**Background**
Joinery and timber-frame shops cut long stock on a manual crosscut saw and set each length by tape and clamp. They need an automatic length stop and pusher beside the saw, with a table for the stock and a control stand. We are a sheet-metal and machining shop that builds saw accessories, and we expect to sell 150 a year.

**Goals**
- Position the stop over at least 3.1 m of travel, reaching at least 250 mm past the table's saw end.
- Move at 1 m/s and repeat within 0.1 mm either way.
- Push stock of up to 60 kg, and hold 1,650 N when stock is run against the stop.
- Carry 200 kg of stock on the table.
- Let the operator clear the stop out of the stock's way by hand, without tools.
- Take lengths from a touch screen and print labels. The emergency stop lies no more than 700 mm behind the table's front edge.

**Constraints**
- The saw's table is 406 mm wide and stands 800 to 1,020 mm above the floor; ours must match it. The joint has M8 holes 26 and 100 mm below the top. The saw's fence face lies 3 mm behind the table's rear edge.
- Total depth, front to back: 1.15 m, without the mains lead.
- Operators push stock, or lean on the controls, with up to 200 N.
- Supply: one phase, 230 V, 10 A.
- Indoors, in wood dust and chips. The feet may be anchored to the floor.
- Emergency stopping to IEC 60204-1, linked with the saw's.
- Works cost: under 9,000 euro. One-off tooling: under 25,000 euro.
- Our press brake folds up to 2.5 m.

---

**What the forces are**

Pushing 60 kg of wood over steel takes about 60 × 9.81 × 0.4 = 235 N. The hard case is the opposite one: a beam run against the stop, 1,650 N. The table sees 2,000 N, possibly at one spot, and hands push sideways with 200 N.

**Reaching into the saw from behind it**

The stop must work 250 mm past the table's end, where a guide would foul the saw. So the guide ends short and the carriage carries an arm ahead of it. The carriage's middle can come within 290 mm of the guide's end, and a 200 mm table section lies beyond that, so the arm needs 290 + 200 + 250 = 740 mm. I make it 795 to the stop face, which then reaches 305 mm past the table.

The face is 150 × 100 mm and runs 1 mm from the guide, so that a mitre's point can't wedge behind it. The arm is a 50 × 100 mm slotted aluminium extrusion.

To clear the table, the arm folds up and back by hand on two hinges, against about 4 N m of its own weight. Lowered, it rests on two rubber pads against the guide. One hinge is shimmed and takes all the thrust; the other floats. At 2,080 N its bronze collar, 66 mm² in area, sees 31 MPa.

**Belt, screw or rack**

A 40 mm ball screw 3.5 m long whirls at about 15.1 × 37 × 10⁷ / 3,500² = 456 rpm. With a 40 mm lead that is 300 mm/s, so it loses. A rack needs a motor and cables on the carriage, and lies open to chips. A belt leaves the carriage without wiring.

The belt is a 50 mm wide AT10 on 20-tooth pulleys, 200 mm a turn. A 750 W servo at 3,000 rpm through 10:1 gives 300 rpm, or 1,000 mm/s. Its 2.4 N m rated and 7.2 N m peak become 690 and 2,080 N at 92 % efficiency. With 60 kg of stock and about 30 kg of moving axis, the rated thrust accelerates at (690 − 235) / 90 = 5 m/s².

Holding 1,650 N takes 52.5 N m at the pulley. The gearhead is rated at 55 and the coupling at 60. The motor's full peak would put 66 N m on the coupling, so the drive is limited to 6 N m: at most 60 at the coupling, and 1,730 N at the belt. The parts are still worked out for 2,080 N.

Nine teeth hold each belt end, good for 3,300 N. I therefore limit the preload to 1,200 N: the tight run then sees at most 3,280 N.

**A guide that shuts itself**

The axis lies on its side, closed toward the wood and open at the rear. The belt stands on edge, and its back fills the 59 mm mouth except for two gaps of 4.5 mm. That saves a cover band, which the cost aim welcomes. The pulley shafts stand upright, so the motor hangs under the far end, behind the table.

The guide is an 80 × 100 mm extrusion with two hardened 10 mm shafts, held by rolling the seats' lips onto them. Profile rails would need a machined seat 3.9 m long. Dies for this section, the hinges and, if no stock profile matches, the arm suit the tooling limit better than casting tools.

The face's centre lies 148 mm from the belt, so 2,080 N twists the carriage with 308 N m. Its outer rollers stand 270 mm apart and take about 1,140 N each along their axes, which their supplier has to confirm. The middle two sit on eccentric pins that take out the play and can be set through the back plate, with belt and arm in place.

Software sets the travel's limits; 10 mm beyond each stands a 30 J buffer, against 15 J in the axis at full speed. That covers a coasting axis; with the drive still pushing 1,730 N through the 12 mm stroke, it takes 15 + 21 = 36 J. The drive limit of 1,200 N named below brings that to 29 J, which leaves hardly any reserve, so stronger buffers must be chosen.

**Table and legs from one gauge**

The table sections, leg heads and lower legs are 3 mm S235, laser-cut, folded and powder coated. The press brake's 2.5 m splits the table into sections of 200, 2,250 and 1,880 mm, joined by tapped splice plates.

Knock-outs for optional rollers cut the top across its width, except for a 45 mm bridge. The weakest section keeps about 26 cm³, so 2,000 N in the middle of the 1,610 mm between frames gives 805 N m and 31 MPa. Ribs stiffen the top between the knock-outs.

Three frames carry it. Each leg slides in a folded head, is set by an M12 jack screw and is clamped by two M12 bolts. The slots give the 220 mm of height. A flat brace in each frame, 6 mm thick, takes the sideways push.

Slotted brackets set the guide in line with the saw's fence, and a shimmed fence plate continues that line up to the saw.

**A stand within reach and within 1.15 m**

The panel stands on a post behind the guide, its front 600 mm from the table's front edge and above the folded arm. A floor cabinet 400 mm deep behind the post would end 1,164 mm from the front bolt heads. A 250 mm deep box on the post's back holds the drive, with more than 50 mm free above it and, except at the fan's edge, below it, and ends at 1,025 mm. It has a filter fan and a foam gasket against dust. The label printer has a shelf beside the panel.

The stand keeps its height while the table moves, so motor, encoder and earth cables hang in a loop below the table's lowest setting. Seven cables rise inside the post.

The emergency stop first makes the drive brake and opens the saw's stop circuit, then removes torque after 0.3 s. Another contact lets the saw cut only while the stop stands in position. Nothing yet keeps a hand from the stop, at 1 m/s and up to 1,730 N. A light curtain in front of its whole run, over the saw's table too, must halt the drive, its distance worked out from the stopping time; the start and reset buttons must move in front of it. Fixed guards must close the rear and, but for the stock's way, the far end; their height, and the room that the folding arm needs, have to be worked out.

**Making 150 a year**

End blocks, carriage body and the carriage's main plates are milled from aluminium; pulley shafts and roller pins are turned. One end-block half serves four times in each machine, which makes 600 a year of one part. Motor, gearhead, coupling, belt, bearings, rollers, drive, switchgear, computer and printer are bought.

**Putting it together and reaching it later**

Welding and coating come first. Then the tables are spliced and the frames bolted on. The shafts are rolled into the guide and the carriage slides in from its end. Each pulley shaft is fitted out in the open and closed between two block halves. The belt is fed round and its ends are clamped behind the guide; then come the back plate and belt tension. The guide goes onto its brackets, and motor, arm and stand follow. Tension screws, lock screws and oil holes are all reached from outside the guide.

**Check against the brief**

- Travel: met, 3,450 mm. Reach past the table: met, 305 mm.
- Speed: met, 1 m/s, at the motor's rated speed and without reserve.
- Repeatability: to be tested. Five arcminutes in the gearhead are 0.046 mm at the belt, and the hinge has 0.04 mm of end play; belt and arm also give under load.
- Pushing 60 kg: met, 235 N against 690.
- Holding 1,650 N: missed as a steady load, which must stay below 690 N, since it takes up to 5.7 N m of a motor rated at 2.4. Short loads lie within the 6 that the drive allows, but are to be tested at the far end, where the belt can slacken. The motor needs a holding brake above 52.5 / 10 = 5.3 N m, and perhaps a larger frame, whose fit to the gearhead has to be worked out. With the load on the brake, the drive must be limited to 1,200 N and the preload raised to 1,900, which keeps the short run taut; the teeth then see at most 3,100 of their 3,300 N, as stock run against the stop adds less than half its push to the long run.
- Table load: met for the table as a beam, 31 MPa against the steel's yield of 235. Missed if all 200 kg stand on one spot away from the ribs, above all on a knock-out, whose 38 mm wide strip would yield; heavy stock must lie along the table. Closer ribs, and bars under the knock-outs that come out for a roller, must carry it; their size has to be worked out.
- Clearing by hand: missed in the last 505 mm toward the saw, where the fence plate blocks the fold; met elsewhere. A clearing key beside the moved start button must first run the stop back to where it folds.
- Screen and labels: met in hardware, with a 10 inch touch computer and a label printer; the software isn't shown and has to be tested with them. Emergency stop: met, about 600 mm.
- Table width, height range, joint and fence line: met, with 406 mm, 800 to 1,020 mm, holes for M8 26 and 100 mm below the top, and the guide's face 3 mm behind the table. Depth: met without the light curtain, 1,025 mm; whether it and the buttons in front of it fit into the 125 mm left has to be checked.
- Push of 200 N: met once the legs and the stand's floor plate are anchored, as they must be: the stand would tip without. The fence plate sees 81 of 235 MPa. The brace carries 400 N; 4 mm thick it would buckle at 580, too little margin, so it is 6 mm thick, for 580 × 1.5³ = 1,960 N. Leaning on the controls, 200 N × 1.5 m on the post's 13 cm³, gives 23 MPa.
- Supply: met, 1 kW connected; drive, printer and power supply draw 4 + 0.5 + 0.5 = 5 A of the 10.
- Dust and the stop circuit: to be tested.
- Press brake: met, longest fold 2,250 mm.
- Works cost and tooling: not costed; both sums have to be worked out before release, against 9,000 and 25,000 euro. The belt as cover, the repeated block half and the common sheet gauge serve them.

Two more weak spots stay open, and the brake, preload and drive limit named above must cure them before release. At the far end, a push toward the saw above about 1,200 N can slacken the short belt run. There is no holding brake, so nothing locks the stop once power is off.

Not yet in the model:
- holding up release: light curtain, with start, reset and clearing key in front of it, fixed guards, holding brake with preload and drive limit, stronger buffers, ribs and bars

design.py (build123d, millimetres) builds the pieces and their assembly, and ends with product, the parts list, where each made piece names the folder of its shop programs. Its other words: bodies: what moves as one, the first standing still; joins: how the copies of a body hold; joints: a tree, each at 0 in the pose drawn; holds_by: the pair that keeps a setting, or hand, or load; stops: copies that meet at the end of a range; couples: gears, screws, belts and cables; cables: drawn only; order: each copy with the way it comes from, and how far; show: about six seconds of the product at work; stands: false if it is held, hung or bolted down; mounted: what a wall, door or bench holds; carries: the load of its use; yearly: how many are made in a year; spec: the ratings, loads, sizes and flows of such a product; drives: what moves each axis; tools: tool points with their payload; unit: two parts of one bought reducer or screw. Part 1 of 4:

FILE: design.py
"""Automatic length stop and pusher for a crosscut saw: belt-driven axis with a folding arm, on a flat table, with its control stand."""

import math
from dataclasses import dataclass
from functools import cache

from build123d import *


X, Y, Z = Vector(1, 0, 0), Vector(0, 1, 0), Vector(0, 0, 1)
PITCH = {3: 0.5, 4: 0.7, 5: 0.8, 6: 1, 8: 1.25, 10: 1.5, 12: 1.75}
CLEAR = {3: 3.4, 4: 4.5, 5: 5.5, 6: 6.6, 8: 9, 10: 11, 12: 13.5}
WASHER = {5: (5.3, 10, 1), 6: (6.4, 12, 1.6), 8: (8.4, 16, 1.6), 10: (10.5, 20, 2), 12: (13, 37, 3)}  # ISO 7089; M12 is the large ISO 7093
SERRATED = {6: (6.4, 11, 0.7), 8: (8.4, 15, 0.8)}  # DIN 6798 A, pressed flat

# Table: x runs from the first seam away from the saw, y from the front flange to the rear
HEIGHT, LOWEST = 1020, 800
SHEET, BEND, RELIEF = 3, 3, 1.5
SETBACK = SHEET + BEND + RELIEF  # where a flange ends beside a bend
TABLE_W, TABLE_D, TABLE_LIP = 406, 125, 25
END_L, LONG_L = 200, 2250
SHORT_L = 1880
ROW_HIGH, ROW_LOW = -26, -100
SEAM_HOLE, SPARE_HOLE, LEG_PITCH = 12.5, 32, 160
LONG_ROLLERS, SHORT_ROLLERS = (85, 280, 585, LONG_L / 2), (320, SHORT_L / 2)  # from either end
KNOCKOUT_W, SLIT_DROP, BRIDGE = 40, 12, (320, 365)
SLIT = 2.2
SPLICE_W, SPLICE_H, SPLICE_T = 50, 100, 8
FENCE_H, FENCE_FLAT, FENCE_T = 160, 87, 4
FENCE_HOLES = [(x, z, 0) for x in (SEAM_HOLE, SPARE_HOLE, END_L - SEAM_HOLE) for z in (ROW_HIGH, ROW_LOW)]
RIB_X, RIB_W, RIB_H, RIB_L = (430, 855, 1395, 1820, 2880, 3500, 3970), 60, 35, 392
BRACKET_X, BRACKET_W, BRACKET_T, BRACKET_R = (170, 930, 1610, 2410, 3030, 3650), 60, 5, 5
BRACKET_ROWS, BRACKET_REACH, BRACKET_DROP, BRACKET_PLAY = (-32, -95), 78, 115, 6
TABLE_EARTH, CLIP_X, CLIP_Z, CLIP_HOLE, CLIP_DROP, CLIP_EYE = (770, -70), (990, 1550, 2470, 3090, 3710), -32, 6.5, 28, 14

# Legs
LEG_X = (640, LONG_L, 3810)
LEG_STROKE = HEIGHT - LOWEST
HEAD_W, HEAD_DROP, HEAD_RETURN = 150, 575, 30
HEAD_PLAY, LEG_SHIM = 1.5, (30, 32, 12)  # play over the table, and the shims that take it up: width, height, and reach below the screw
HEAD_D = TABLE_W + HEAD_PLAY
EAR_W, EAR_TOP, NOTCH_TOP, NOTCH_FOOT, NOTCH_Z = 192, -83, 60, 36, -112
ARCH_W, ARCH_H, CLAMP_Z = 50, 54, (-422, -487)
LOWER_W, LOWER_D, LOWER_L, LEG_SLOT = 142, 32, 640, 18
BRACE_W, BRACE_T, BRACE_FOOT, BRACE_TOP = 25, 6, (19, 30), (46, 628)
BRACE_RUN, BRACE_RISE = HEAD_D - BRACE_FOOT[0] - BRACE_TOP[0], BRACE_TOP[1] - BRACE_FOOT[1]
LUG_W, LUG_D, LUG_T, LUG_Z, JACK_Y, JACK_L, JACK_TAIL = 40, 44, 6, 240, 28, 300, 17
CLAMP_W, CLAMP_H, CLAMP_D, CLAMP_T, CLAMP_FOOT = 40, 130, 65, 12, -530  # angle 130 x 65 x 12

# Guide: its own y and z count from its centre line
TRAVEL, GUIDE_L, GUIDE_D, GUIDE_H, GUIDE_GAP = 3450, 4030, 80, 100, 3
GUIDE_Y, GUIDE_Z = TABLE_W + GUIDE_GAP + GUIDE_D / 2, HEIGHT + GUIDE_GAP + GUIDE_H / 2
BLOCK_L = 80
PROFILE_L = GUIDE_L - 2 * BLOCK_L
PORT_Y, PORT_Z, PORT_SLIT, GROOVE_W, GROOVE_D = 32.5, 35, 2.8, 8, 3
GUIDE_WALL, GUIDE_MOUTH, PORT_BOSS, CHAMBER_H, CHAMBER_WALL = 5, 59, 6, 58, 3
SHAFT_D, SHAFT_Y, SHAFT_Z, SHAFT_SHORT, SHAFT_LEAD = 10, -8, 38, 1, (0.5, 3)
SEAT_W, SEAT_LIP, SEAT_PLAY = 16, 1.5, 0.2  # the play is there until the lips are rolled
SLOT_W, SLOT_LIP, SLOT_INNER, SLOT_D, GUIDE_SLOT_Y = 8.2, 3.5, 16.4, 12.25, 14  # profile slot 8
WINDOW_L, WINDOW_H, WINDOW_D, BLOCK_GRIP = 28, 11, 11.5, 34
DOWEL_D, DOWEL_FIT, DOWEL_PLAY, DOWEL_SUNK, LEAD_IN = 4, 0.03, 0.03, 8, 0.5
PILOT_Z, PILOT_HOLE, HALF_DOWEL, HALF_SCREW, HALF_GRIP = 44, 4.2, (34.5, 21.5), (-33, 32.5), 22  # what locates and joins the halves of a block

# Belt drive: 50 AT10, 20 teeth, 200 mm a turn
TEETH, BELT_PITCH, BELT_W, BELT_BACK, TOOTH_D, TOOTH_TIP, TOOTH_FLANK = 20, 10, 50, 2, 2.7, 5.4, 25
PULLEY_STEP_D, PULLEY_STEP = 55, 0.8  # the flanges lie on these steps, clear of the teeth
PULLEY_ROOT, SLIDER_ROOT = 2.55, 2.05
PULLEY_D, PULLEY_L, HUB_D, HUB_FIT, HUB_RAMP = 61.84, BELT_W + 1, 26, 0.03, 1  # a tight seat, so that the key has no play to work in
FLANGE_D, FLANGE_W, FLANGE_FLARE, SPACER_D, SPACER_L = 68, 1.5, 0.6, 31, 2
FLANGE_Z = PULLEY_L / 2 + FLANGE_W
POCKET_D, POCKET_Z, RUN_Y, RUN_X = 72, FLANGE_Z + 1, (26.5, 35), 4  # the round wall leads a belt's end about the pulley, from one channel to the other
AXLE_D, AXLE_FIT, BEARING_D, BEARING_W, BEARING_Z = 25, 0.01, 47, 12, FLANGE_Z + SPACER_L  # bearing 6005 on k5
AXLE_END, BALL_D = BEARING_Z + BEARING_W, 6.5
SEAT_D, SHOULDER_D, SHOULDER_Z, SHOULDER_BEVEL = BEARING_D + 0.02, 41, AXLE_END + 0.1, 1  # H7
KEY_W, KEY_H, KEY_SUNK, KEY_L, STUB_KEY_L, KEYWAY = 8, 7, 4, 28, 22, 3.3  # key DIN 6885
STUB_D, STUB_END, STUB_KEY_Z = 24.98, -88, -73
KEYS = (HUB_D, 0, KEY_L), (AXLE_D, STUB_KEY_Z, STUB_KEY_L)  # shaft, place and length
CAP_D, CAP_T, CAP_SEAT, PRY_X, PRY_W, PRY_D = 47, 2, 47.2, (-29, -22), 7, 3.5
FINGER_D, FINGER_W, FINGER_T, BARB = SHOULDER_D - 0.1, 6, 0.9, 0.3
BAR_W, BAR_H, BAR_T, BAR_SCREW = 45, 56, 8, (15.5, 20)
BUFFER_Y, BUFFER_D, BUFFER_TIP, BUFFER_L = 2, 28, 20, 26
HOUSING_L, HOUSING_H, HOUSING_BORE, HOUSING_ROOF, HOUSING_NECK, SPIGOT_H = 112, 90, 58, 6, 34, 7
HOUSING_SCREW, PLATE_SCREW, PLATE_T, PLATE_PILOT, PLATE_NECK, GEAR_SEAT = (31, 20), (48, 25), 12, 1.5, 40, 3.5
SPIGOT_D, PILOT_D = SHOULDER_D - 0.03, HOUSING_BORE - 0.03
COUPLING_D, COUPLING_L, COUPLING_HUB, COUPLING_TOP = 55, 78, 30, -58
COUPLING_SCREWS, COLLAR_SCREW = ((-19, -6, -12), (-19, -6, -66)), (-13.5, -4, -80)  # where the heads of the clamp screws bear
GEAR_D, GEAR_SPIGOT, GEAR_CIRCLE, GEAR_SHAFT, GEAR_L, GEAR_RATIO = 80, 60, 70, 20, 94, 10
MOTOR_SPIGOT, MOTOR_CIRCLE, MOTOR_SHAFT, MOTOR_FLANGE, MOTOR_L, ENCODER_L = 70, 90, 19, 10, 110, 28
MOTOR_SOCKETS, SOCKET_Y, PLUG_L = ((-16, -96), (16, -124)), -79, 38

# Carriage: its own x counts from its middle, y and z as for the guide
CARRIAGE_X, CARRIAGE_ROOM = 1395, 420
FROM_SAW = CARRIAGE_X - BLOCK_L - CARRIAGE_ROOM / 2
BODY_L, BODY_H, BODY_FRONT, BODY_BACK = 308, 57, 1, 17.5
NECK_L, NECK_H, NECK_BACK, NECK_SCREWS, NECK_Z = 128, 75, 50, (-57, -20, 20, 57), 32  # the neck comes out through the mouth, and widens behind it
SLIDER_W = BELT_W + 1
BACK_Y, BACK_T, BACK_FOOT, BACK_RIB, KEY_HOLE = 42, 15, -39, 20, 20
SLIDER_L, SLIDER_FLOOR, SLIDER_X, TAKE_UP = 100, 18, 122, 14  # nine teeth hold each end of the belt: 3300 N
CHEEK_L, CHEEK_NOTCH, CHEEK_R, CHEEK_SCREWS, CHEEK_Y = 70, 24.5, 4.5, (-37, 3), 23.5
TENSION_Y, TENSION_L, LOCK_X = 47, 25, 25  # tension and lock screws lie outside the guide
ROLLER_D, ROLLER_W, ROLLER_BORE, ROLLER_REACH = 35, 16, 12, 20.65  # track roller LFR 5201-10
ROLLER_X, ECCENTRIC_X, ECCENTRIC, PRELOAD = 135, 45, 0.8, 0.03  # the eccentrics press both rows of rollers onto their shafts
ROLLER_Z = SHAFT_Z - ROLLER_REACH + PRELOAD
PIN_HEX, PIN_HEAD, PIN_COLLAR, PIN_COLLAR_D, PIN_PILOT, PIN_SHANK, PIN_PLAY, PIN_LEAD = 17, 5, 1, 16.5, 5, 10, 0.01, 0.15
NUT_FLOOR, NUT_ROOM, PIN_KEY, PIN_SOCKET = 17, 19, 4, 3
ROLLER_PIN = ROLLER_W + BODY_FRONT + PIN_PILOT - 1, ROLLER_W + BODY_BACK - 0.5  # from under the head to the thread's relief, and to its end
ECCENTRIC_PIN = ROLLER_W + NUT_FLOOR - 2.5, ROLLER_W + NUT_FLOOR + 12.5
WIPER_L, WIPER_H, WIPER_SCREW, FELT_D, FELT_L, OIL_Z = 12, 64, (9, 20), 8, 12, 27.2  # an oil can's needle passes the belt's edges
FELT_X = (BODY_L + WIPER_L) / 2
OVERRUN = (CARRIAGE_ROOM - BODY_L) / 2 - WIPER_L - BAR_T - BUFFER_L  # from each software limit to its buffer
DECK_L, DECK_T, DECK_Z = 400, 8, 53
DECK_SCREWS, GUARD_SCREWS = (-180, -100, -35, 35, 100, 180), (0, 30)
GUARD_T, GUARD_H, GUARD_R = 6, 43, 12
HINGE_X, HINGE_Y, HINGE_L, LEAF_W, LEAF_T, KNUCKLE_R = 140, -19, 70, 32, 7, 6.5
HINGE_Z, FORK_GAP, HINGE_SHIM, HINGE_SCREW = DECK_Z + DECK_T + LEAF_T, 36, 0.5, (20, 21)
HINGE_PIN, BUSH_D, BUSH_L, BUSH_FIT, BUSH_PLAY, KNUCKLE_ROOM = 6, 8, 12, 0.03, 0.06, 8.5
BUSH_COLLAR_D, BUSH_COLLAR, FOLD_GAP = 11, 1, 1

# Arm, in the carriage's frame
ARM_W, ARM_H, ARM_L, ARM_Y, ARM_END = 50, 100, 974, -72, 194
ARM_Z, ARM_NOSE = DECK_Z - ARM_H / 2, ARM_END - ARM_L
ARM_CORE, ARM_WALL, ARM_BOSS, ARM_SCREWS = 25, 3, 13, (-165, -55, 55, 165)
ARM_GAP = -GUIDE_D / 2 - ARM_Y - ARM_W / 2
FACE_W, FACE_T, FACE_GAP, ARM_CAP_T = 150, 15, 1, 4  # the face comes so near the fence that a mitre's point can't get past it
FACE_Y = ARM_W / 2 + ARM_GAP - FACE_GAP - FACE_W / 2
LANDING_L, LANDING_H, LANDING_Z = 60, 20, -10
GUSSET_L, GUSSET_H, GUSSET_WALL, GUSSET_HOLES = 80, 38, 8, (30, 65)
STRIP_START, STRIP_H, STRIP_T = 86, 94, 0.5
PAD_L, PAD_W, PAD_T, PAD_X, PAD_SCREW = 80, 30, 5, 70, 25

# Control stand; the panel's own frame has its origin in the middle of its lower front edge
POST_X, POST_Y, POST_W, POST_D, POST_R = 460, 705, 50, 90, 6
BASE_W, BASE_T, BASE_HOLE = 320, 10, 135
PANEL_X, PANEL_Y, PANEL_Z, PANEL_TILT = 369, 600, 1369, 5
PANEL_W, PANEL_H, PANEL_SIDE, PANEL_D, PANEL_TAPER, SHELL_T, FLOOR_T = 346, 280, 58, 215, 32, 2, 4
PANEL_BACK = PANEL_W / 2 - (PANEL_D - PANEL_SIDE) * math.tan(math.radians(PANEL_TAPER))
FRONT_T, FRONT_R, FRAME_T, FRAME_W, RIM_NOTCH, RIM_SUNK = 12, 8, 5, 18, 11, 5
GASKET_T, GASKET_GAP = 1.5, WASHER[5][2]  # free, and squeezed down to the washers in its holes
SHELL_Y = FRONT_T + GASKET_GAP + FRAME_T
SCREEN_W, SCREEN_H, SCREEN_Z, SCREEN_SUNK = 216, 130, 184, 3
PC_W, PC_H, PC_D, PC_SCREW = 240, 150, 39, (128, 55)
BUTTON_Z, BUTTON_PITCH, BUTTON_HOLE, BUTTON_WALL, BUTTON_ROOM = 52, 37.5, 22.3, 4, (304, 44)  # 22 mm devices, IEC 60947-5-1
BUTTON_X = [(k - 3.5) * BUTTON_PITCH for k in range(8)]
NOTCH_W, NOTCH_TIP = 3.2, 24.1 - BUTTON_HOLE / 2  # their key notch, 24.1 over hole and notch
FLANGE_T, FLANGE_X, FLANGE_Y, FLANGE_BOLTS = 6, (30, 150), (40, 170), ((44, 58), (44, 152), (137, 55), (137, 92))
RISER_X = POST_X - PANEL_X
RISER_Y = (POST_Y - PANEL_Y + FLANGE_T * math.sin(math.radians(PANEL_TILT))) / math.cos(math.radians(PANEL_TILT))
POST_L = PANEL_Z - RISER_Y * math.sin(math.radians(PANEL_TILT)) - FLANGE_T * math.cos(math.radians(PANEL_TILT)) - BASE_T
RISER_D, PANEL_EARTHS, FRONT_EARTH, PRINTER_GLANDS, GLAND_HOLE = 38, ((-90, 90), (-60, 90), (-30, 90)), (0, 91), (110, 150), 16.5
CONTACTS_D, DEVICE_THREAD = 48, 18
BOARD_W, BOARD_H, BOARD_T, BOARD_X, BOARD_SCREW, BOARD_LIFT = 100, 70, 1.6, 40, (45, 30), 8
PC_BACK = SCREEN_SUNK + PC_D
BOARD_PLUGS = {"supply": (-24, -27), "relay": (12, -27), "computer": (30, -27), "drive": (-28, 27), "reset": (-8, 27), "start": (12, 27), "saw": (30, 27)}
SHELF_GAP, SHELF_W, SHELF_D, SHELF_Z, SHELF_FRONT, SHELF_EDGE, SHELF_T = 42, 360, 360, 1406, 48, 22, 4
SHELF_X = PANEL_X + PANEL_W / 2 + SHELF_GAP
WALL_H, WALL_D, WALL_LIP = 197, 300, 18
SHELF_LUG, SHELF_LUG_H, SHELF_HOLE = 18, 16, 5.5
HANGER_Y, HANGER_Z, HANGER_D, HANGER_H, STAY_Z, STAY_D = 38, (215, 165), 36, 96, 70, 20
DOUBLER_W, DOUBLER_T = 30, 5
PRINTER_W, PRINTER_D, PRINTER_H, PRINTER_AT, PRINTER_FEET, PRINTER_COLUMN = 253, 322, 187, (42, 15), 4, 88

# Connection box on the back of the post; in its own frame x runs toward the saw and the cover lies toward -y
BOX_W, BOX_H, BOX_D, BOX_Z, BOX_HOLE_Z, BOX_HOLE_D = 340, 320, 250, 840, -135, 32
BOX_EARTH, COVER_EARTH, ISOLATOR_AT, VENT_AT = (-100, -135), (-10, -110), (-190, -70), (-110, 105)  # the last two: y and z in the side toward the saw
COVER_Y = -BOX_D - FRAME_T - GASKET_GAP
BOX_GLANDS = {"mains": (140, -190), "motor": (-105, -150), "encoder": (-93, -220), "earth": (-53, -110)}  # x and y in the bottom
SAW_AT, SAW_THREAD, SAW_HOLE, SAW_L = (40, -190), 20, 20.5, 16  # socket M23
VENT_W, VENT_T, VENT_HOLE, VENT_D, FAN_W, FAN_D = 80, 4, 68, 14, 60, 25
MOUNT_W, MOUNT_H, MOUNT_T, MOUNT_Y, MOUNT_Z, MOUNT_SCREW = 296, 250, 4, -14, 13, (138, 115)
RAILS, RAIL_L, RAIL_H, RAIL_SCREW = ((10, 62), (80, -55)), 120, 7.5, 48  # top-hat rail 35 x 7.5, EN 60715
DRIVE_SOCKET_X, DRIVE_SOCKET_H, DRIVE_SOCKET_PITCH, BREAKER_NOSE, EAR_L, EARTH_WAYS, EARTH_PITCH = 12, 8, 40, 25, 6, 12, 6.5
UNITS = {  # on the mounting plate: x and z of the middle, then width, height and depth
    "Servo drive": (-105, 15, 65, 150, 170),  # with 50 free above and below, 20 at the sides and 70 in front
    "Mains filter": (-10, -55, 49, 60, 40),
    "Braking resistor": (120, 62, 40, 115, 20),  # on its own, at the air outlet
    "Earth bar": (-53, -55, 10, 80, 12),
    "Power supply": (-28, RAILS[0][1], 40, 90, 100),
    "Safety relay": (20, RAILS[0][1], 45, 100, 114),
    "Release relay": (56, RAILS[0][1], 16, 80, 70),
    "Terminal block": (50, RAILS[1][1], 31, 55, 48),
    "Breaker": (105, RAILS[1][1], 35, 85, 76),
}
SCREWED_UNITS, RAIL_UNITS = list(UNITS)[:4], list(UNITS)[4:]


@dataclass(frozen=True)
class Holes:
    """Like holes with their mouths at `at`, running along `way`. kind: drill, tap or ream; head: a counterbore (diameter, depth); sink: a countersink's diameter."""

    at: list
    way: Vector
    d: float
    depth: float
    kind: str = "drill"
    blind: bool = False
    head: tuple = None
    sink: float = 0

    @property
    def drilled(self):
        """Diameter and depth that the drill leaves."""
        if self.kind == "tap":
            return round(self.d - PITCH[self.d] + 0.01, 1), self.depth + 3 * PITCH[self.d] * self.blind
        if self.kind == "ream":
            return round(self.d - 0.2, 1), self.depth + 1.5 * self.blind
        return self.d, self.depth


def both(*sizes):
    """All points with the given sizes to either side of the middle."""
    return [(sign * sizes[0], *rest) for sign in (-1, 1) for rest in (both(*sizes[1:]) if sizes[1:] else [()])]


def reamed(at, way, d, depth, blind=False):
    """Reamed holes with a lead-in."""
    return Holes(at, way, d, depth, "ream", blind, sink=round(d) + 2 * LEAD_IN)


def span(size, middle=0):
    return middle - size / 2, middle + size / 2


def rim_screws(width, height, middle=0):
    """At the corners of a frame, and in the middle of each side."""
    return [(x * (width - FRAME_W) / 2, middle + z * (height - FRAME_W) / 2) for x in (-1, 0, 1) for z in (-1, 0, 1) if x or z]


def diagonals(circle):
    return both(circle / 2 / math.sqrt(2), circle / 2 / math.sqrt(2))


SPLICE_HOLES = [Holes([(x, z, SPLICE_T) for x, z in both(SEAM_HOLE, (ROW_HIGH - ROW_LOW) / 2)], -Z, 8, SPLICE_T, "tap")]
CLAMP_HOLES = [
    Holes([(0, 0, z - CLAMP_FOOT) for z in CLAMP_Z], Y, 12, CLAMP_T, "tap"),
    Holes([(0, JACK_Y - SHEET, 0)], Z, 12, CLAMP_T, "tap"),
]
PROFILE_ENDS = (0, X), (PROFILE_L, -X)
PROFILE_HOLES = [
    *(Holes([(x, y, z) for y, z in both(PORT_Y, PORT_Z)], way, 6, 28, "tap", True) for x, way in PROFILE_ENDS),
    *(Holes([(x, 0, z) for z, in both(PILOT_Z)], way, PILOT_HOLE, DOWEL_SUNK + 2, blind=True, sink=PILOT_HOLE + 2 * LEAD_IN) for x, way in PROFILE_ENDS),
]
BLOCK_HOLES = {
    "to profile": Holes([(-BLOCK_L / 2, y, PORT_Z) for y, in both(PORT_Y)], X, CLEAR[6], BLOCK_L, head=(10.5, BLOCK_L - BLOCK_GRIP)),
    "pilot": reamed([(BLOCK_L / 2, 0, PILOT_Z)], -X, DOWEL_D - DOWEL_FIT, DOWEL_SUNK, True),
    "bar": Holes([(BLOCK_L / 2, *BAR_SCREW)], -X, 5, 10, "tap", True),
    "housing": Holes([(x, y, GUIDE_H / 2) for x, y in both(*HOUSING_SCREW)], -Z, 6, 13, "tap", True),
    "to other half": Holes([(*HALF_SCREW, GUIDE_H / 2)], -Z, CLEAR[5], GUIDE_H / 2, head=(9.5, GUIDE_H / 2 - HALF_GRIP)),
    "from other half": Holes([(HALF_SCREW[0], -HALF_SCREW[1], 0)], Z, 5, 15, "tap", True),
    "own dowel": reamed([(*HALF_DOWEL, 0)], Z, DOWEL_D - DOWEL_FIT, DOWEL_SUNK, True),
    "other dowel": reamed([(HALF_DOWEL[0], -HALF_DOWEL[1], 0)], Z, DOWEL_D + DOWEL_PLAY, DOWEL_SUNK + 1, True),
}
BAR_HOLES = [
    Holes([(BUFFER_Y, 0, BAR_T)], -Z, 6, BAR_T, "tap"),
    Holes([(side * BAR_SCREW[0], side * BAR_SCREW[1], BAR_T) for side in (-1, 1)], -Z, CLEAR[5], BAR_T, sink=11.2),
]
HOUSING_HOLES = [
    Holes([(x, y, -HOUSING_H) for x, y in both(*HOUSING_SCREW)], Z, CLEAR[6], HOUSING_H, head=(11, HOUSING_H - 20)),
    Holes([(x, y, -HOUSING_H) for x, y in both(*PLATE_SCREW)], Z, 6, 15, "tap", True),
    Holes([(-x, GUIDE_D / 2, z + COUPLING_TOP + GUIDE_H / 2) for x, _, z in COUPLING_SCREWS], -Y, 7, 23),  # reach the coupling's clamp screws
]
PLATE_HOLES = [
    Holes([(x, y, PLATE_T) for x, y in diagonals(GEAR_CIRCLE)], -Z, CLEAR[6], PLATE_T, head=(10.5, 6.5)),
    Holes([(x, y, PLATE_T) for x, y in both(*PLATE_SCREW)], -Z, CLEAR[6], PLATE_T),
]
BODY_HOLES = [
    reamed([(x, BODY_FRONT, -ROLLER_Z) for x, in both(ROLLER_X)], Y, ROLLER_BORE, PIN_PILOT, True),
    Holes([(x, BODY_FRONT, -ROLLER_Z) for x, in both(ROLLER_X)], Y, 8, BODY_BACK - BODY_FRONT, "tap", True),
    reamed([(x, BODY_FRONT, ROLLER_Z) for x, in both(ECCENTRIC_X)], Y, PIN_SHANK, NUT_FLOOR - BODY_FRONT),
    Holes([(x, NECK_BACK, z) for x in NECK_SCREWS for z, in both(NECK_Z)], -Y, 5, NECK_BACK - BACK_Y, "tap"),
    reamed([(0, NECK_BACK, z) for z, in both(NECK_Z)], -Y, DOWEL_D - DOWEL_FIT, NECK_BACK - BACK_Y),
    *(Holes([(side * BODY_L / 2, WIPER_SCREW[0], z) for z, in both(WIPER_SCREW[1])], -side * X, 4, 10, "tap", True) for side in (-1, 1)),
]
SLIDER_HOLES = [Holes([(x, CHEEK_Y - SLIDER_FLOOR, way.Z * SLIDER_W / 2) for x in CHEEK_SCREWS], -way, 4, 11, "tap", True) for way in (Z, -Z)]
BELT_Y = PULLEY_D / 2 + BELT_BACK
BELT_CLAMP_HOLES = [
    Holes([(x, NECK_BACK, 0) for x, in both(LOCK_X)], -Y, 6, NECK_BACK - BELT_Y, "tap", True),
    *(Holes([(x, CHEEK_Y, way.Z * BODY_H / 2) for x in CHEEK_SCREWS], -way, CLEAR[4], (BODY_H - SLIDER_W) / 2, sink=9) for way in (Z, -Z)),
]
PIN_HOLES = [Holes([(-ECCENTRIC, 0, -ECCENTRIC_PIN[1])], Z, PIN_KEY, PIN_SOCKET + 1.5, blind=True)]
WIPER_HOLES = [
    Holes([(WIPER_L, WIPER_SCREW[0], z) for z, in both(WIPER_SCREW[1])], -X, CLEAR[4], WIPER_L, head=(7.5, 4.5)),
    Holes([(WIPER_L / 2, SHAFT_Y, WIPER_H / 2)], -Z, FELT_D + 0.2, WIPER_H),
    Holes([(WIPER_L / 2, BODY_BACK, z) for z, in both(OIL_Z)], -Y, 2.5, BODY_BACK - SHAFT_Y, blind=True),
]
BACK_FACE, BACK_WEB = BACK_Y + BACK_T, BACK_Y + BACK_T - NECK_BACK
BACK_ROOM = span(DECK_L - 2 * BACK_RIB), (BACK_Y, NECK_BACK), (BACK_FOOT - 10, NECK_H / 2 + 0.5)
LOCK_SLOTS = [side * SLIDER_X + x for side in (-1, 1) for x, in both(LOCK_X)]
BACK_HOLES = [
    Holes([(x, BACK_FACE, z) for x in NECK_SCREWS for z, in both(NECK_Z)], -Y, CLEAR[5], BACK_WEB),
    Holes([(x, BACK_FACE, ROLLER_Z) for x, in both(ECCENTRIC_X)], -Y, KEY_HOLE, BACK_WEB),  # for a socket and a key on each eccentric
    Holes([(x, BACK_FACE, z) for x, z in both(FELT_X, OIL_Z)], -Y, 4, BACK_WEB),  # in line with the wipers' oil holes
    reamed([(0, NECK_BACK, z) for z, in both(NECK_Z)], Y, DOWEL_D + DOWEL_PLAY, BACK_WEB),
    Holes([(x, BACK_Y + BACK_T / 2, DECK_Z) for x in DECK_SCREWS], -Z, 5, 10, "tap", True),
    *(Holes([(side * DECK_L / 2, TENSION_Y, 0)], -side * X, 5, BACK_RIB, "tap") for side in (-1, 1)),
]
HINGE_SCREWS = [hinge + x for hinge, in both(HINGE_X) for x, in both(HINGE_SCREW[0])]
TOP_HOLES = [
    Holes([(x, BACK_Y + BACK_T / 2, DECK_T) for x in DECK_SCREWS], -Z, CLEAR[5], DECK_T, sink=11.2),
    Holes([(x, HINGE_Y + HINGE_SCREW[1], DECK_T) for x in HINGE_SCREWS], -Z, 6, DECK_T, "tap"),
    Holes([(DECK_L / 2, y, DECK_T / 2) for y in GUARD_SCREWS], -X, 4, 12, "tap", True),
]
FOLD_HOLES = [
    Holes([(x, ARM_Y, DECK_T) for x in ARM_SCREWS], -Z, CLEAR[8], DECK_T),
    Holes([(x, HINGE_Y - HINGE_SCREW[1], DECK_T) for x in HINGE_SCREWS], -Z, 6, DECK_T, "tap"),
]
GUARD_HOLES = [Holes([(y, DECK_T / 2 + 1, GUARD_T) for y in GUARD_SCREWS], -Z, CLEAR[4], GUARD_T)]
LEAF_SCREWS = Holes([(x, HINGE_SCREW[1], 0) for x, in both(HINGE_SCREW[0])], -Z, CLEAR[6], LEAF_T, sink=13.5)
KNUCKLE_L = FORK_GAP - 2 * (HINGE_SHIM + BUSH_COLLAR) - 0.04
FORK_HOLES = [LEAF_SCREWS, reamed([(HINGE_L / 2, 0, 0)], -X, HINGE_PIN - DOWEL_FIT, HINGE_L)]
LEAF_HOLES = [LEAF_SCREWS, reamed([(-KNUCKLE_L / 2, 0, 0)], X, BUSH_D, KNUCKLE_L), Holes([(KNUCKLE_L / 2, 0, 0)], -X, BUSH_D - 0.2, 1, sink=BUSH_D + 2 * LEAD_IN)]
ARM_HOLES = [Holes([(x, 0, z) for z, in both(ARM_CORE)], way, 8, 28, "tap", True) for x, way in ((0, X), (ARM_L, -X))]
FACE_SCREWS = (0, -ARM_W / 2 - GUSSET_HOLES[1])
FACE_HOLES = [Holes([(0, y, z) for y in FACE_SCREWS for z, in both(ARM_CORE)], X, CLEAR[8], FACE_T, head=(14, 9))]
PAD_HOLES = [Holes([(x, 0, PAD_T) for x, in both(PAD_SCREW)], -Z, CLEAR[5], PAD_T, sink=11.2)]
POST_HOLES = [Holes([(0, POST_D / 2, BOX_Z - BASE_T + BOX_HOLE_Z)], -Y, BOX_HOLE_D, SHEET)]
RIM_SCREWS = rim_screws(PANEL_W, PANEL_H, PANEL_H / 2)
FRAME_HOLES = [Holes([(x, z, FRAME_T) for x, z in RIM_SCREWS], -Z, 5, FRAME_T, "tap")]
FRONT_HOLES = [
    Holes([(x, 0, z) for x, z in RIM_SCREWS], Y, CLEAR[5], FRONT_T),
    Holes([(x, FRONT_T, SCREEN_Z + z) for x, z in both(*PC_SCREW)], -Y, 3, 7, "tap", True),
    Holes([(FRONT_EARTH[0], FRONT_T, FRONT_EARTH[1])], -Y, 4, 7, "tap", True),
]
UNIT_SCREWS = [(x, z + dz) for x, z, _, high, _ in map(UNITS.get, SCREWED_UNITS) for dz, in both(high / 2 + EAR_L)]
RAIL_SCREWS = [(x + dx, z) for x, z in RAILS for dx, in both(RAIL_SCREW)]
MOUNT_SCREWS = [(x, MOUNT_Z + z) for x, z in both(*MOUNT_SCREW)]
MOUNT_HOLES = [Holes([(x, z, MOUNT_T) for x, z in UNIT_SCREWS + RAIL_SCREWS], -Z, 4, MOUNT_T, "tap")]
HANGER_HOLES = [Holes([(0, z, SHELF_GAP) for z, in both((HANGER_Z[0] - HANGER_Z[1]) / 2)], -Z, CLEAR[6], SHELF_GAP)]
COVER_SCREWS = rim_screws(BOX_W, BOX_H)
BOX_HOLES = [Holes([(x, z, FRAME_T) for x, z in COVER_SCREWS], -Z, 5, FRAME_T, "tap")]


# ---------------------------------------------------------------- features


def spot(x, y, z, up=Z, along=None):
    """A place whose z axis is `up`."""
    return Location(Plane((x, y, z), along or (Y if abs(up.X) > 0.9 else X), up))


def block(x, y, z, mode=Mode.ADD, r=0, along=Axis.Z):
    """A box between two values on each axis; r rounds its edges along one axis."""
    (x0, x1), (y0, y1), (z0, z1) = sorted(x), sorted(y), sorted(z)
    solid = Solid.make_box(x1 - x0, y1 - y0, z1 - z0, Plane((x0, y0, z0)))
    add(solid.fillet(r, solid.edges().filter_by(along)) if r else solid, mode=mode)


def rod(d, start, end, at=(0, 0, 0), way=Z, mode=Mode.ADD):
    """A cylinder along `way` through `at`."""
    add(Solid.make_cylinder(d / 2, abs(end - start), Plane(Vector(at) + way * min(start, end), z_dir=way)), mode=mode)


def turned(points):
    """A solid of revolution about z through (diameter, z)."""
    return Solid.revolve(Face(Wire.make_polygon([(d / 2, 0, z) for d, z in points])), 360, Axis.Z)


def drill(patterns):
    """Cuts these holes; blind ones end in the drill's point."""
    for holes in patterns:
        core, deep = holes.drilled
        mouth = [(holes.d, 0)]
        if holes.head:
            mouth = [(holes.head[0], 0), (holes.head[0], -holes.head[1]), (holes.d, -holes.head[1])]
        if holes.sink:
            mouth = [(holes.sink, 0), (holes.d, (holes.d - holes.sink) / 2)]
        below = [(core, -holes.depth), (core, -deep)] if deep > holes.depth else []
        cutter = turned([(0, 0), *mouth, (holes.d, -holes.depth), *below, (0, -deep - holes.blind * core / 2 * math.tan(math.radians(20)))])
        with Locations(*(spot(*point, -holes.way) for point in holes.at)):
            add(cutter, mode=Mode.SUBTRACT)


def pierce(points, d, way, length, slot=0, along=X):
    """Laser-cut holes, or slots whose centres are `slot` apart, from these points along `way`."""
    with BuildSketch(*(Plane(point, along if abs(way.dot(along)) < 0.9 else Y, way) for point in points)) as cut:
        SlotCenterToCenter(slot, d) if slot else Circle(d / 2)
    extrude(cut.sketch, length, dir=way, mode=Mode.SUBTRACT)


def outline(points, r=0):
    """A polygon with rounded corners; a third value gives a corner its own radius."""
    face = Face(Wire.make_polygon([p[:2] for p in points]))
    for p in points:
        if radius := p[2] if len(p) > 2 else r:
            face = face.fillet_2d(radius, [face.vertices().sort_by_distance((*p[:2], 0))[0]])
    return face if face.normal_at().Z > 0 else -face


def folded(points, t=SHEET, r=BEND):
    """The section of a sheet whose outside runs through these points and turns right at each."""
    outer = [Vector(p) for p in points]
    normals = [(b - a).normalized().cross(Z) for a, b in zip(outer, outer[1:])]
    inner = [p + (m + n) * (t / (1 + m.dot(n))) for p, m, n in zip(outer, normals[:1] + normals, normals + normals[-1:])]
    side = lambda line, radius: [(p.X, p.Y, radius if 0 < k < len(line) - 1 else 0) for k, p in enumerate(line)]
    return outline(side(outer, r + t) + side(inner, r)[::-1])


def t_slot(y, z, turn):
    """A profile slot with its mouth at (y, z), open downward before it is turned."""
    half = [(SLOT_W / 2, -1, 0), (SLOT_W / 2, SLOT_LIP), (SLOT_INNER / 2, SLOT_LIP), (SLOT_INNER / 2, SLOT_D, 1)]
    return Pos(y, z) * Rot(0, 0, turn) * outline(half + [(-p[0], *p[1:]) for p in half[::-1]], 0.5)


def tooth_gap(root):
    """The gap for one AT10 tooth, open toward +y, with the tips of the teeth on y = 0."""
    flare = (TOOTH_D + 1) * math.tan(math.radians(TOOTH_FLANK))
    return outline([(-TOOTH_TIP / 2 - flare, 1), (-TOOTH_TIP / 2, -TOOTH_D, root), (TOOTH_TIP / 2, -TOOTH_D, root), (TOOTH_TIP / 2 + flare, 1)])


def key_notch(place, start, end, width=NOTCH_W, mode=Mode.SUBTRACT):
    """The notch in the hole of a 22 mm device, or the lug that sits in it, toward +y of `place`."""
    tip = NOTCH_TIP - NOTCH_W / 2
    with BuildSketch(Plane(place).offset(start)) as notch:
        SlotCenterPoint((0, tip - 1), (0, tip), width)
    extrude(notch.sketch, end - start, dir=Plane(place).z_dir, mode=mode)


# ---------------------------------------------------------------- table


def table_section(length, start=0, rollers=(), leg_holes=0, end_holes=(SEAM_HOLE,)):
    """An inverted channel with its top on z = 0; knock-outs close the openings for optional rollers."""
    from_ends = lambda xs: sorted({*xs, *(length - x for x in xs)})
    with BuildPart() as part:
        section = folded([(TABLE_LIP, -TABLE_D), (0, -TABLE_D), (0, 0), (TABLE_W, 0), (TABLE_W, -TABLE_D), (TABLE_W - TABLE_LIP, -TABLE_D)])
        extrude(Plane.YZ * section, length, dir=X)
        pierce([(x, 0, z) for x in from_ends(end_holes) for z in (ROW_HIGH, ROW_LOW)], CLEAR[8], Y, TABLE_W)
        if rollers:
            pierce([(x, 0, ROW_HIGH) for x in from_ends(rollers)], CLEAR[8], Y, TABLE_W)
            pierce([(x, 0, ROW_LOW) for x in from_ends([LEG_PITCH * (k + 0.5) for k in range(leg_holes)])], CLEAR[10], Y, TABLE_W)
            pierce([(x - start, TABLE_W, z) for x in BRACKET_X if 0 < x - start < length for z in BRACKET_ROWS], CLEAR[8], -Y, SHEET)
            pierce([(x - start, TABLE_W, CLIP_Z) for x in CLIP_X if 0 < x - start < length], CLIP_HOLE, -Y, SHEET)
            with Locations(*((x + side, 0) for x in from_ends(rollers) for side, in both(KNOCKOUT_W / 2))):
                block(span(SLIT), (0, BRIDGE[0]), (-SLIT_DROP, 0), Mode.SUBTRACT)
                block(span(SLIT), (BRIDGE[1], TABLE_W), (-SLIT_DROP, 0), Mode.SUBTRACT)
        if 0 < TABLE_EARTH[0] - start < length:
            pierce([(TABLE_EARTH[0] - start, TABLE_W, TABLE_EARTH[1])], 5, -Y, SHEET)
    return part.part


def make_long_table():
    return table_section(LONG_L, 0, LONG_ROLLERS, 5)


def make_short_table():
    return table_section(SHORT_L, LONG_L, SHORT_ROLLERS, 3)


def make_end_table():
    return table_section(END_L, -END_L, end_holes=(SEAM_HOLE, SPARE_HOLE))


def make_table_rib():
    with BuildPart() as part:
        section = folded([(-RIB_W / 2, -RIB_H), (-RIB_W / 2, 0), (RIB_W / 2, 0), (RIB_W / 2, -RIB_H)])
        extrude(Plane.XZ * section, RIB_L / 2, both=True)
    return part.part


def make_splice_plate():
    with BuildPart() as part:
        block(span(SPLICE_W), span(SPLICE_H), (0, SPLICE_T), r=4)
        drill(SPLICE_HOLES)
    return part.part


def make_fence_plate():
    with BuildPart() as part:
        corners = [(0, -TABLE_D), (END_L - 1, -TABLE_D), (END_L - 1, GUIDE_GAP + GUIDE_H - 3), (FENCE_FLAT, FENCE_H, 30), (0, FENCE_H)]
        extrude(outline(corners, 3), FENCE_T)
        pierce(FENCE_HOLES, CLEAR[8], Z, FENCE_T)
    return part.part


def make_fence_shim():
    """Sets the fence plate in line with the guide's face, so that pushed stock meets no edge"""
    with BuildPart() as part:
        block((0, END_L - 1), (-TABLE_D, 0), (0, GUIDE_GAP), r=3)
        pierce(FENCE_HOLES, CLEAR[8], Z, GUIDE_GAP)
    return part.part


def make_guide_bracket():
    """Its top is on z = 0; the slots let the guide be set in line with the saw's fence."""
    with BuildPart() as part:
        section = folded([(0, -BRACKET_DROP), (0, 0), (BRACKET_REACH, 0)], BRACKET_T, BRACKET_R)
        extrude(Plane.YZ * section, BRACKET_W / 2, both=True)
        pierce([(0, 0, z - GUIDE_GAP) for z in BRACKET_ROWS], CLEAR[8], Y, BRACKET_T, BRACKET_PLAY, Z)
        pierce([(0, GUIDE_Y + GUIDE_SLOT_Y - TABLE_W, 0)], CLEAR[8], -Z, BRACKET_T, BRACKET_PLAY, Y)
    return part.part


# ---------------------------------------------------------------- legs


def make_leg_head():
    """Both upper legs and the cross panel, folded from one sheet; z = 0 is the table's top."""
    half, front, rear = HEAD_W / 2, -SHEET, HEAD_D + SHEET
    with BuildPart() as part:
        section = folded([(half, front + HEAD_RETURN), (half, front), (-half, front), (-half, rear), (half, rear), (half, rear - HEAD_RETURN)])
        extrude(Pos(0, 0, -HEAD_DROP) * section, HEAD_DROP - TABLE_D)
        neck, under = half - SETBACK, SHEET - TABLE_D
        ear = [(neck, -TABLE_D, 0), (neck, under, 1), (EAR_W / 2, under), (EAR_W / 2, EAR_TOP), (NOTCH_TOP / 2, EAR_TOP), (NOTCH_FOOT / 2, NOTCH_Z)]
        ears = outline(ear + [(-p[0], *p[1:]) for p in ear[::-1]], 3)
        for y in (front, HEAD_D):
            extrude(Pos(0, y) * (Plane.XZ * ears), SHEET, dir=Y)
        pierce([(x, front, ROW_LOW) for x, in both(LEG_PITCH / 2)], CLEAR[10], Y, rear - front)
        pierce([(0, front, z) for z in CLAMP_Z], CLEAR[12], Y, rear - front)
        pierce([(0, front, -HEAD_DROP)], ARCH_W, Y, rear - front, 2 * ARCH_H - ARCH_W, Z)
        pierce([(-half, BRACE_TOP[0], BRACE_TOP[1] - HEIGHT + LEG_STROKE / 2)], CLEAR[10], X, SHEET, LEG_STROKE, Z)
    return part.part


def make_lower_leg():
    """Stands on z = 0 with its web's outside on y = 0; the foot takes two M10 floor anchors."""
    half = LOWER_W / 2
    with BuildPart() as part:
        extrude(Pos(0, 0, SETBACK) * folded([(half, LOWER_D), (half, 0), (-half, 0), (-half, LOWER_D)]), LOWER_L - SETBACK)
        extrude(Plane.YZ * folded([(LOWER_D + 4, 0), (0, 0), (0, SETBACK)]), half - SETBACK, both=True)
        stroke = LEG_STROKE + CLAMP_Z[0] - CLAMP_Z[1]
        pierce([(0, 0, HEIGHT + CLAMP_Z[0] - stroke / 2)], LEG_SLOT, Y, SHEET, stroke - (LEG_SLOT - 12), Z)
        pierce([(-half, *BRACE_FOOT)], CLEAR[10], X, LOWER_W)
        pierce([(x, BRACE_FOOT[0] + 1, 0) for x, in both(LOWER_W / 4)], CLEAR[10], Z, SHEET)
    return part.part


def make_jack_lug():
    with BuildPart() as part:
        extrude(outline([(-LUG_W / 2, SHEET), (LUG_W / 2, SHEET), (LUG_W / 2, LUG_D, 12), (-LUG_W / 2, LUG_D, 12)]), LUG_T)
        pierce([(0, JACK_Y, 0)], 12.3, Z, LUG_T)
    return part.part


def make_leg_clamp():
    """Nut plate for both clamp bolts; the jack screw runs in its foot."""
    with BuildPart() as part:
        section = outline([(0, 0), (CLAMP_D, 0), (CLAMP_D, CLAMP_T), (CLAMP_T, CLAMP_T), (CLAMP_T, CLAMP_H), (0, CLAMP_H)])
        extrude(Plane.YZ * section, CLAMP_W / 2, both=True)
        drill(CLAMP_HOLES)
    return part.part


def make_brace():
    length = math.hypot(BRACE_RUN, BRACE_RISE)
    with BuildPart() as part:
        with BuildSketch():
            SlotCenterToCenter(length, BRACE_W)
            with Locations(*((x, 0) for x, in both(length / 2))):
                Circle(CLEAR[10] / 2, mode=Mode.SUBTRACT)
        extrude(amount=BRACE_T)
    return part.part


# ---------------------------------------------------------------- guide and drive


@cache
def guide_section(rolled=True):
    """Closed toward the table, with a chamber for the returning belt; the belt's back covers the mouth at the rear."""
    half_d, half_h, mouth = GUIDE_D / 2, GUIDE_H / 2, GUIDE_MOUTH / 2
    wall, roof, boss, lip = half_d - GUIDE_WALL, half_h - GUIDE_WALL, PORT_Y - PORT_BOSS, SHAFT_Z - SEAT_LIP
    seat0, seat1 = span(SEAT_W, SHAFT_Y)
    deck = half_h - SLOT_D - 3
    front = [(-boss + CHAMBER_WALL, PORT_Z + PORT_BOSS), (-wall, PORT_Z + PORT_BOSS), (-wall, roof), (seat0, roof), (seat0, lip)]
    upper = [(seat1, lip), (seat1 + roof - lip, roof), (wall, roof), (wall, PORT_Z + PORT_BOSS), (boss, PORT_Z + PORT_BOSS), (boss, mouth), (half_d + 1, mouth, 0)]
    lower = [(half_d + 1, -mouth, 0), (boss, -mouth), (boss, -deck), (seat1 + 3, -deck), (seat1 + 1, -lip)]
    with BuildSketch() as section:
        RectangleRounded(GUIDE_D, GUIDE_H, 2)
        add(outline(front + upper + lower + [(y, -z) for y, z in front[::-1]], 1.5), mode=Mode.SUBTRACT)
        with Locations(((-wall - boss) / 2, 0)):
            RectangleRounded(wall - boss, CHAMBER_H, 1, mode=Mode.SUBTRACT)
        if rolled:
            with Locations(*((SHAFT_Y, z) for z, in both(SHAFT_Z))):
                Circle(SHAFT_D / 2, mode=Mode.SUBTRACT)
        else:
            with Locations((SHAFT_Y, 0)):
                SlotOverall(2 * SHAFT_Z + SHAFT_D, SHAFT_D + SEAT_PLAY, rotation=90, mode=Mode.SUBTRACT)
        add(t_slot(GUIDE_SLOT_Y, -half_h, 0), mode=Mode.SUBTRACT)
        flare = [(0, PORT_SLIT / 2), (half_d - PORT_Y - GROOVE_D, PORT_SLIT / 2), (half_d - PORT_Y, GROOVE_W / 2)]
        with Locations(*(Pos(y, z) * Rot(0, 0, 180 * (y < 0)) for y, z in both(PORT_Y, PORT_Z))):
            Circle(PROFILE_HOLES[0].drilled[0] / 2, mode=Mode.SUBTRACT)
            add(outline(flare + [(y, -z) for y, z in flare[::-1]]), mode=Mode.SUBTRACT)
    return section.face()


def make_guide_profile(rolled=True):
    """Extruded with open seats, whose lips are rolled onto the shafts."""
    with BuildPart() as part:
        extrude(Plane.YZ * guide_section(rolled), PROFILE_L, dir=X)
        for holes in PROFILE_HOLES[:2]:
            for point in holes.at:
                rod(holes.d, 0, holes.depth, point, holes.way, Mode.SUBTRACT)
        drill(PROFILE_HOLES[2:])
    return part.part


SHAFT_TAPERS = [[(SHAFT_D - 2 * SHAFT_LEAD[0], end), (SHAFT_D, end + way * SHAFT_LEAD[1])] for end, way in ((SHAFT_SHORT, 1), (PROFILE_L - SHAFT_SHORT, -1))]


def make_guide_shaft():
    """It ends inside the profile; its tapered ends lead the rollers and the felts on."""
    near, far = SHAFT_TAPERS
    with BuildPart() as part:
        add(turned([(0, near[0][1]), *near, *far[::-1], (0, far[0][1])]).rotate(Axis.Y, 90))
    return part.part


BLOCK_SECTION = outline([(-GUIDE_D / 2, 0), (GUIDE_D / 2, 0), (GUIDE_D / 2, GUIDE_H / 2, 2), (-GUIDE_D / 2, GUIDE_H / 2, 2)])


def make_end_block():
    """One of two like halves of a pulley housing: the joint is on z = 0, the pulley's axis is z, the profile lies toward +x."""
    top, end, ledge = GUIDE_H / 2, BLOCK_L / 2, GUIDE_H / 2 - CAP_T
    seat = [(POCKET_D, 0), (POCKET_D, POCKET_Z), (SEAT_D + 2 * LEAD_IN, POCKET_Z), (SEAT_D, POCKET_Z + LEAD_IN), (SEAT_D, SHOULDER_Z)]
    shoulder = [(SHOULDER_D + 2 * SHOULDER_BEVEL, SHOULDER_Z), (SHOULDER_D, SHOULDER_Z + SHOULDER_BEVEL), (SHOULDER_D, ledge - LEAD_IN), (SHOULDER_D + 2 * LEAD_IN, ledge)]
    with BuildPart() as part:
        extrude(Plane.YZ * BLOCK_SECTION, end, both=True)
        add(turned([(0, 0), *seat, *shoulder, (CAP_SEAT, ledge), (CAP_SEAT, top), (0, top)]), mode=Mode.SUBTRACT)
        block(PRY_X, span(PRY_W), (top - PRY_D, top), Mode.SUBTRACT, 2.5)  # a screwdriver gets under the cap here
        run_w = RUN_Y[1] - RUN_Y[0]
        for side in (-1, 1):
            pierce([(end, side * sum(RUN_Y) / 2, 0)], run_w, Z, POCKET_Z, 2 * (end - RUN_X) - run_w)
            pierce([(end, side * GUIDE_D / 2, PORT_Z)], WINDOW_H, -side * Y, WINDOW_D, 2 * WINDOW_L - WINDOW_H)
        drill(BLOCK_HOLES.values())
    return part.part


def make_pulley():
    with BuildPart() as part:
        bore, lead, end = HUB_D, 0.5, PULLEY_L / 2
        half = [(bore, end - lead), (bore + 2 * lead, end), (PULLEY_STEP_D, end), (PULLEY_STEP_D, end - PULLEY_STEP), (PULLEY_D, end - PULLEY_STEP)]
        add(turned(half + [(d, -z) for d, z in half[::-1]]))
        gaps = [Rot(0, 0, 360 * k / TEETH) * Pos(0, PULLEY_D / 2) * tooth_gap(PULLEY_ROOT) for k in range(TEETH)]
        extrude(gaps, end, both=True, mode=Mode.SUBTRACT)
        block((0, HUB_D / 2 + KEYWAY), span(KEY_W), span(PULLEY_L), Mode.SUBTRACT)
    return part.part


def make_pulley_flange():
    """Carries the belt's edge; the face toward the belt is on z = 0, and flares beyond the teeth."""
    with BuildPart() as part:
        add(turned([(HUB_D + 0.1, 0), (PULLEY_D, 0), (FLANGE_D, FLANGE_FLARE), (FLANGE_D, FLANGE_W), (HUB_D + 0.1, FLANGE_W)]))
    return part.part

def axle_sides(stub):
    """A pulley shaft's outline as (diameter, z), from its upper and from its lower end to the collar."""
    seat, hub, foot = AXLE_D + AXLE_FIT, HUB_D + HUB_FIT, STUB_END if stub else -AXLE_END
    upper = [(seat - 2, AXLE_END), (seat, AXLE_END - 1), (seat, BEARING_Z - 0.2), (hub, BEARING_Z - 0.2 - HUB_RAMP), (hub, -FLANGE_Z), (SPACER_D, -FLANGE_Z)]
    lead = [(STUB_D - 2, foot), (STUB_D, foot + 1), (STUB_D, -AXLE_END - 1), (seat, -AXLE_END)] if stub else [(seat - 2, foot), (seat, foot + 1)]
    return upper, [*lead, (seat, -BEARING_Z), (SPACER_D, -BEARING_Z)]


def axle(stub):
    """Flanges, pulley, spacer and bearings are pressed on from both ends, up to its collar; the stub takes the coupling."""
    upper, lower = axle_sides(stub)
    with BuildPart() as part:
        add(turned([(0, upper[0][1]), *upper, *lower[::-1], (0, lower[0][1])]))
        for d, z, length in KEYS[: 1 + stub]:
            pierce([(d / 2 - KEY_SUNK, 0, z)], KEY_W, X, KEY_H, length - KEY_W, Z)
    return part.part


def make_idler_shaft():
    return axle(False)


def make_drive_shaft():
    return axle(True)


def ring(bore, d, length, lead=0):
    """A plain ring on z = 0; lead chamfers its outer edge at the top."""
    with BuildPart() as part:
        add(turned([(bore, 0), (d, 0), *([(d, length - lead)] if lead else []), (d - 2 * lead, length), (bore, length)]))
    return part.part


def make_pulley_spacer():
    return ring(HUB_D + 0.1, SPACER_D, SPACER_L, 0.3)


FINGER_L, BARB_D = GUIDE_H / 2 - CAP_T - SHOULDER_Z - 0.1, SHOULDER_D + 2 * BARB
BARB_Z = SHOULDER_Z + SHOULDER_BEVEL - BARB - GUIDE_H / 2 + CAP_T
FINGER = [(FINGER_D, -FINGER_L), (BARB_D, BARB_Z - 0.05), (BARB_D, BARB_Z), (FINGER_D, BARB_Z + (BARB_D - FINGER_D) / 2), (FINGER_D, 0)]  # ramps of 30 and 45 degrees


def make_bearing_cap():
    """Its head lies on z = 0, flush in the block; four thin fingers snap behind the bearing's shoulder, and let go when it is prised."""
    bore = FINGER_D - 2 * FINGER_T
    with BuildPart() as part:
        add(turned([(0, 0), (bore, 0), (bore, -FINGER_L), *FINGER, (CAP_D, 0), (CAP_D, CAP_T), (0, CAP_T)]))
        for i, j in both(1, 1):
            block((i * FINGER_W / 2, i * CAP_D), (j * FINGER_W / 2, j * CAP_D), (-FINGER_L, 0), Mode.SUBTRACT)
    return part.part


def make_buffer_bar():
    """Carries the buffer across the joint of the block's halves."""
    with BuildPart() as part:
        block(span(BAR_W), span(BAR_H), (0, BAR_T), r=5)
        drill(BAR_HOLES)
    return part.part


def make_coupling_housing():
    """Hangs under the end block, centred in the bore of its bearing's shoulder."""
    with BuildPart() as part:
        block(span(HOUSING_L), span(GUIDE_D), (-HOUSING_H, 0), r=10)
        add(turned([(0, 0), (SPIGOT_D, 0), (SPIGOT_D, SPIGOT_H - 0.5), (SPIGOT_D - 1, SPIGOT_H), (0, SPIGOT_H)]))
        bore = [(HOUSING_BORE + 1, -HOUSING_H), (HOUSING_BORE, 0.5 - HOUSING_H), (HOUSING_BORE, -HOUSING_ROOF), (HOUSING_NECK, -HOUSING_ROOF), (HOUSING_NECK, SPIGOT_H)]
        add(turned([(0, -HOUSING_H), *bore, (0, SPIGOT_H)]), mode=Mode.SUBTRACT)
        drill(HOUSING_HOLES)
    return part.part


def make_gearhead_plate():
    """Its underside fits a size 80 planetary gearhead: spigot 60, four M6 on a circle of 70."""
    with BuildPart() as part:
        block(span(HOUSING_L), span(GUIDE_D), (0, PLATE_T), r=10)
        rod(PILOT_D, PLATE_T, PLATE_T + PLATE_PILOT)
        bore = [(GEAR_SPIGOT + 1, 0), (GEAR_SPIGOT, 0.5), (GEAR_SPIGOT, GEAR_SEAT), (PLATE_NECK, GEAR_SEAT), (PLATE_NECK, PLATE_T + PLATE_PILOT)]
        add(turned([(0, 0), *bore, (0, PLATE_T + PLATE_PILOT)]), mode=Mode.SUBTRACT)
        drill(PLATE_HOLES)
    return part.part


# ---------------------------------------------------------------- carriage


def make_carriage_body():
    """A bar with the rollers on its front, and a solid neck that carries the back plate outside the guide."""
    with BuildPart() as part:
        block(span(BODY_L), (BODY_FRONT, BODY_BACK), span(BODY_H))
        block(span(NECK_L), (BODY_BACK, BACK_Y), span(BODY_H))
        block(span(NECK_L), (BACK_Y, NECK_BACK), span(NECK_H))
        pierce([(x, NUT_FLOOR, ROLLER_Z) for x, in both(ECCENTRIC_X)], NUT_ROOM, Y, NECK_BACK - NUT_FLOOR)
        drill(BODY_HOLES)
    return part.part


def pin_head(journal):
    """Hexagon and collar above z = 0, and the roller's journal below."""
    with BuildSketch(Plane.XY.offset(PIN_COLLAR)) as head:
        RegularPolygon(PIN_HEX / 2, 6, major_radius=False)
    extrude(head.sketch, PIN_HEAD)
    d = ROLLER_BORE - PIN_PLAY
    add(turned([(0, PIN_COLLAR), (PIN_COLLAR_D, PIN_COLLAR), (PIN_COLLAR_D, 0), (d, 0), (d, PIN_LEAD - journal), (d - 2 * PIN_LEAD, -journal), (0, -journal)]))


def threaded_end(start, end):
    """An M8 end with its relief, from z = -start to -end."""
    return turned([(0, -start), (6.2, -start), (6.2, -start - 2), (8, -start - 2), (8, 1 - end), (6, -end), (0, -end)])


def make_roller_pin():
    with BuildPart() as part:
        pin_head(ROLLER_PIN[0])
        add(threaded_end(*ROLLER_PIN))
    return part.part


def make_eccentric_pin():
    """Turned through the back plate by the socket in its end until the roller has no play, then locked by its nut."""
    journal = ROLLER_W + BODY_FRONT / 2
    with BuildPart() as part:
        pin_head(journal)
        with Locations((-ECCENTRIC, 0)):
            rod(PIN_SHANK - PIN_PLAY, -ECCENTRIC_PIN[0], -journal)
            add(threaded_end(*ECCENTRIC_PIN))
        drill(PIN_HOLES)
        with BuildSketch(Plane(PIN_HOLES[0].at[0], X, Z)):
            RegularPolygon(PIN_KEY / 2, 6, major_radius=False)
        extrude(amount=PIN_SOCKET, mode=Mode.SUBTRACT)
    return part.part


def make_wiper():
    """End cap of the carriage: it holds two felts, has an oil hole to each, and meets the buffer."""
    with BuildPart() as part:
        block((0, WIPER_L), (-ROLLER_W, BODY_BACK), span(WIPER_H), r=2, along=Axis.X)
        drill(WIPER_HOLES)
    return part.part


def make_felt_plug():
    with BuildPart() as part:
        rod(FELT_D, 0, FELT_L)
    return part.part


FELT_SPRING = dict(wire=0.8, outer=7.5, active_coils=14, free_length=52, fitted_length=2 * (SHAFT_Z - SHAFT_D / 2 - FELT_L))


def make_felt_spring():
    return ring(FELT_SPRING["outer"] - 2 * FELT_SPRING["wire"], FELT_SPRING["outer"], FELT_SPRING["fitted_length"])


SLIDER_H = PULLEY_D / 2 - SLIDER_FLOOR
SLIDER_GAPS = [BELT_PITCH * (k + 1) - SLIDER_L / 2 for k in range(SLIDER_L // BELT_PITCH - 1)]
CHEEK_GAP = SLIDER_W + 0.1
CHEEK_NOTCHES = [((CHEEK_L - SLIDER_L / 2, SLIDER_L / 2 + 10), (SLIDER_FLOOR - 0.5, NECK_BACK), (side * CHEEK_NOTCH, side * (CHEEK_NOTCH + 12))) for side in (-1, 1)]


def make_belt_slider():
    """Holds one end of the belt by its teeth."""
    with BuildPart() as part:
        block(span(SLIDER_L), (0, SLIDER_H), span(SLIDER_W), r=2, along=Axis.Y)
        extrude([Pos(x, SLIDER_H) * tooth_gap(SLIDER_ROOT) for x in SLIDER_GAPS], SLIDER_W, both=True, mode=Mode.SUBTRACT)
        drill(SLIDER_HOLES)
    return part.part
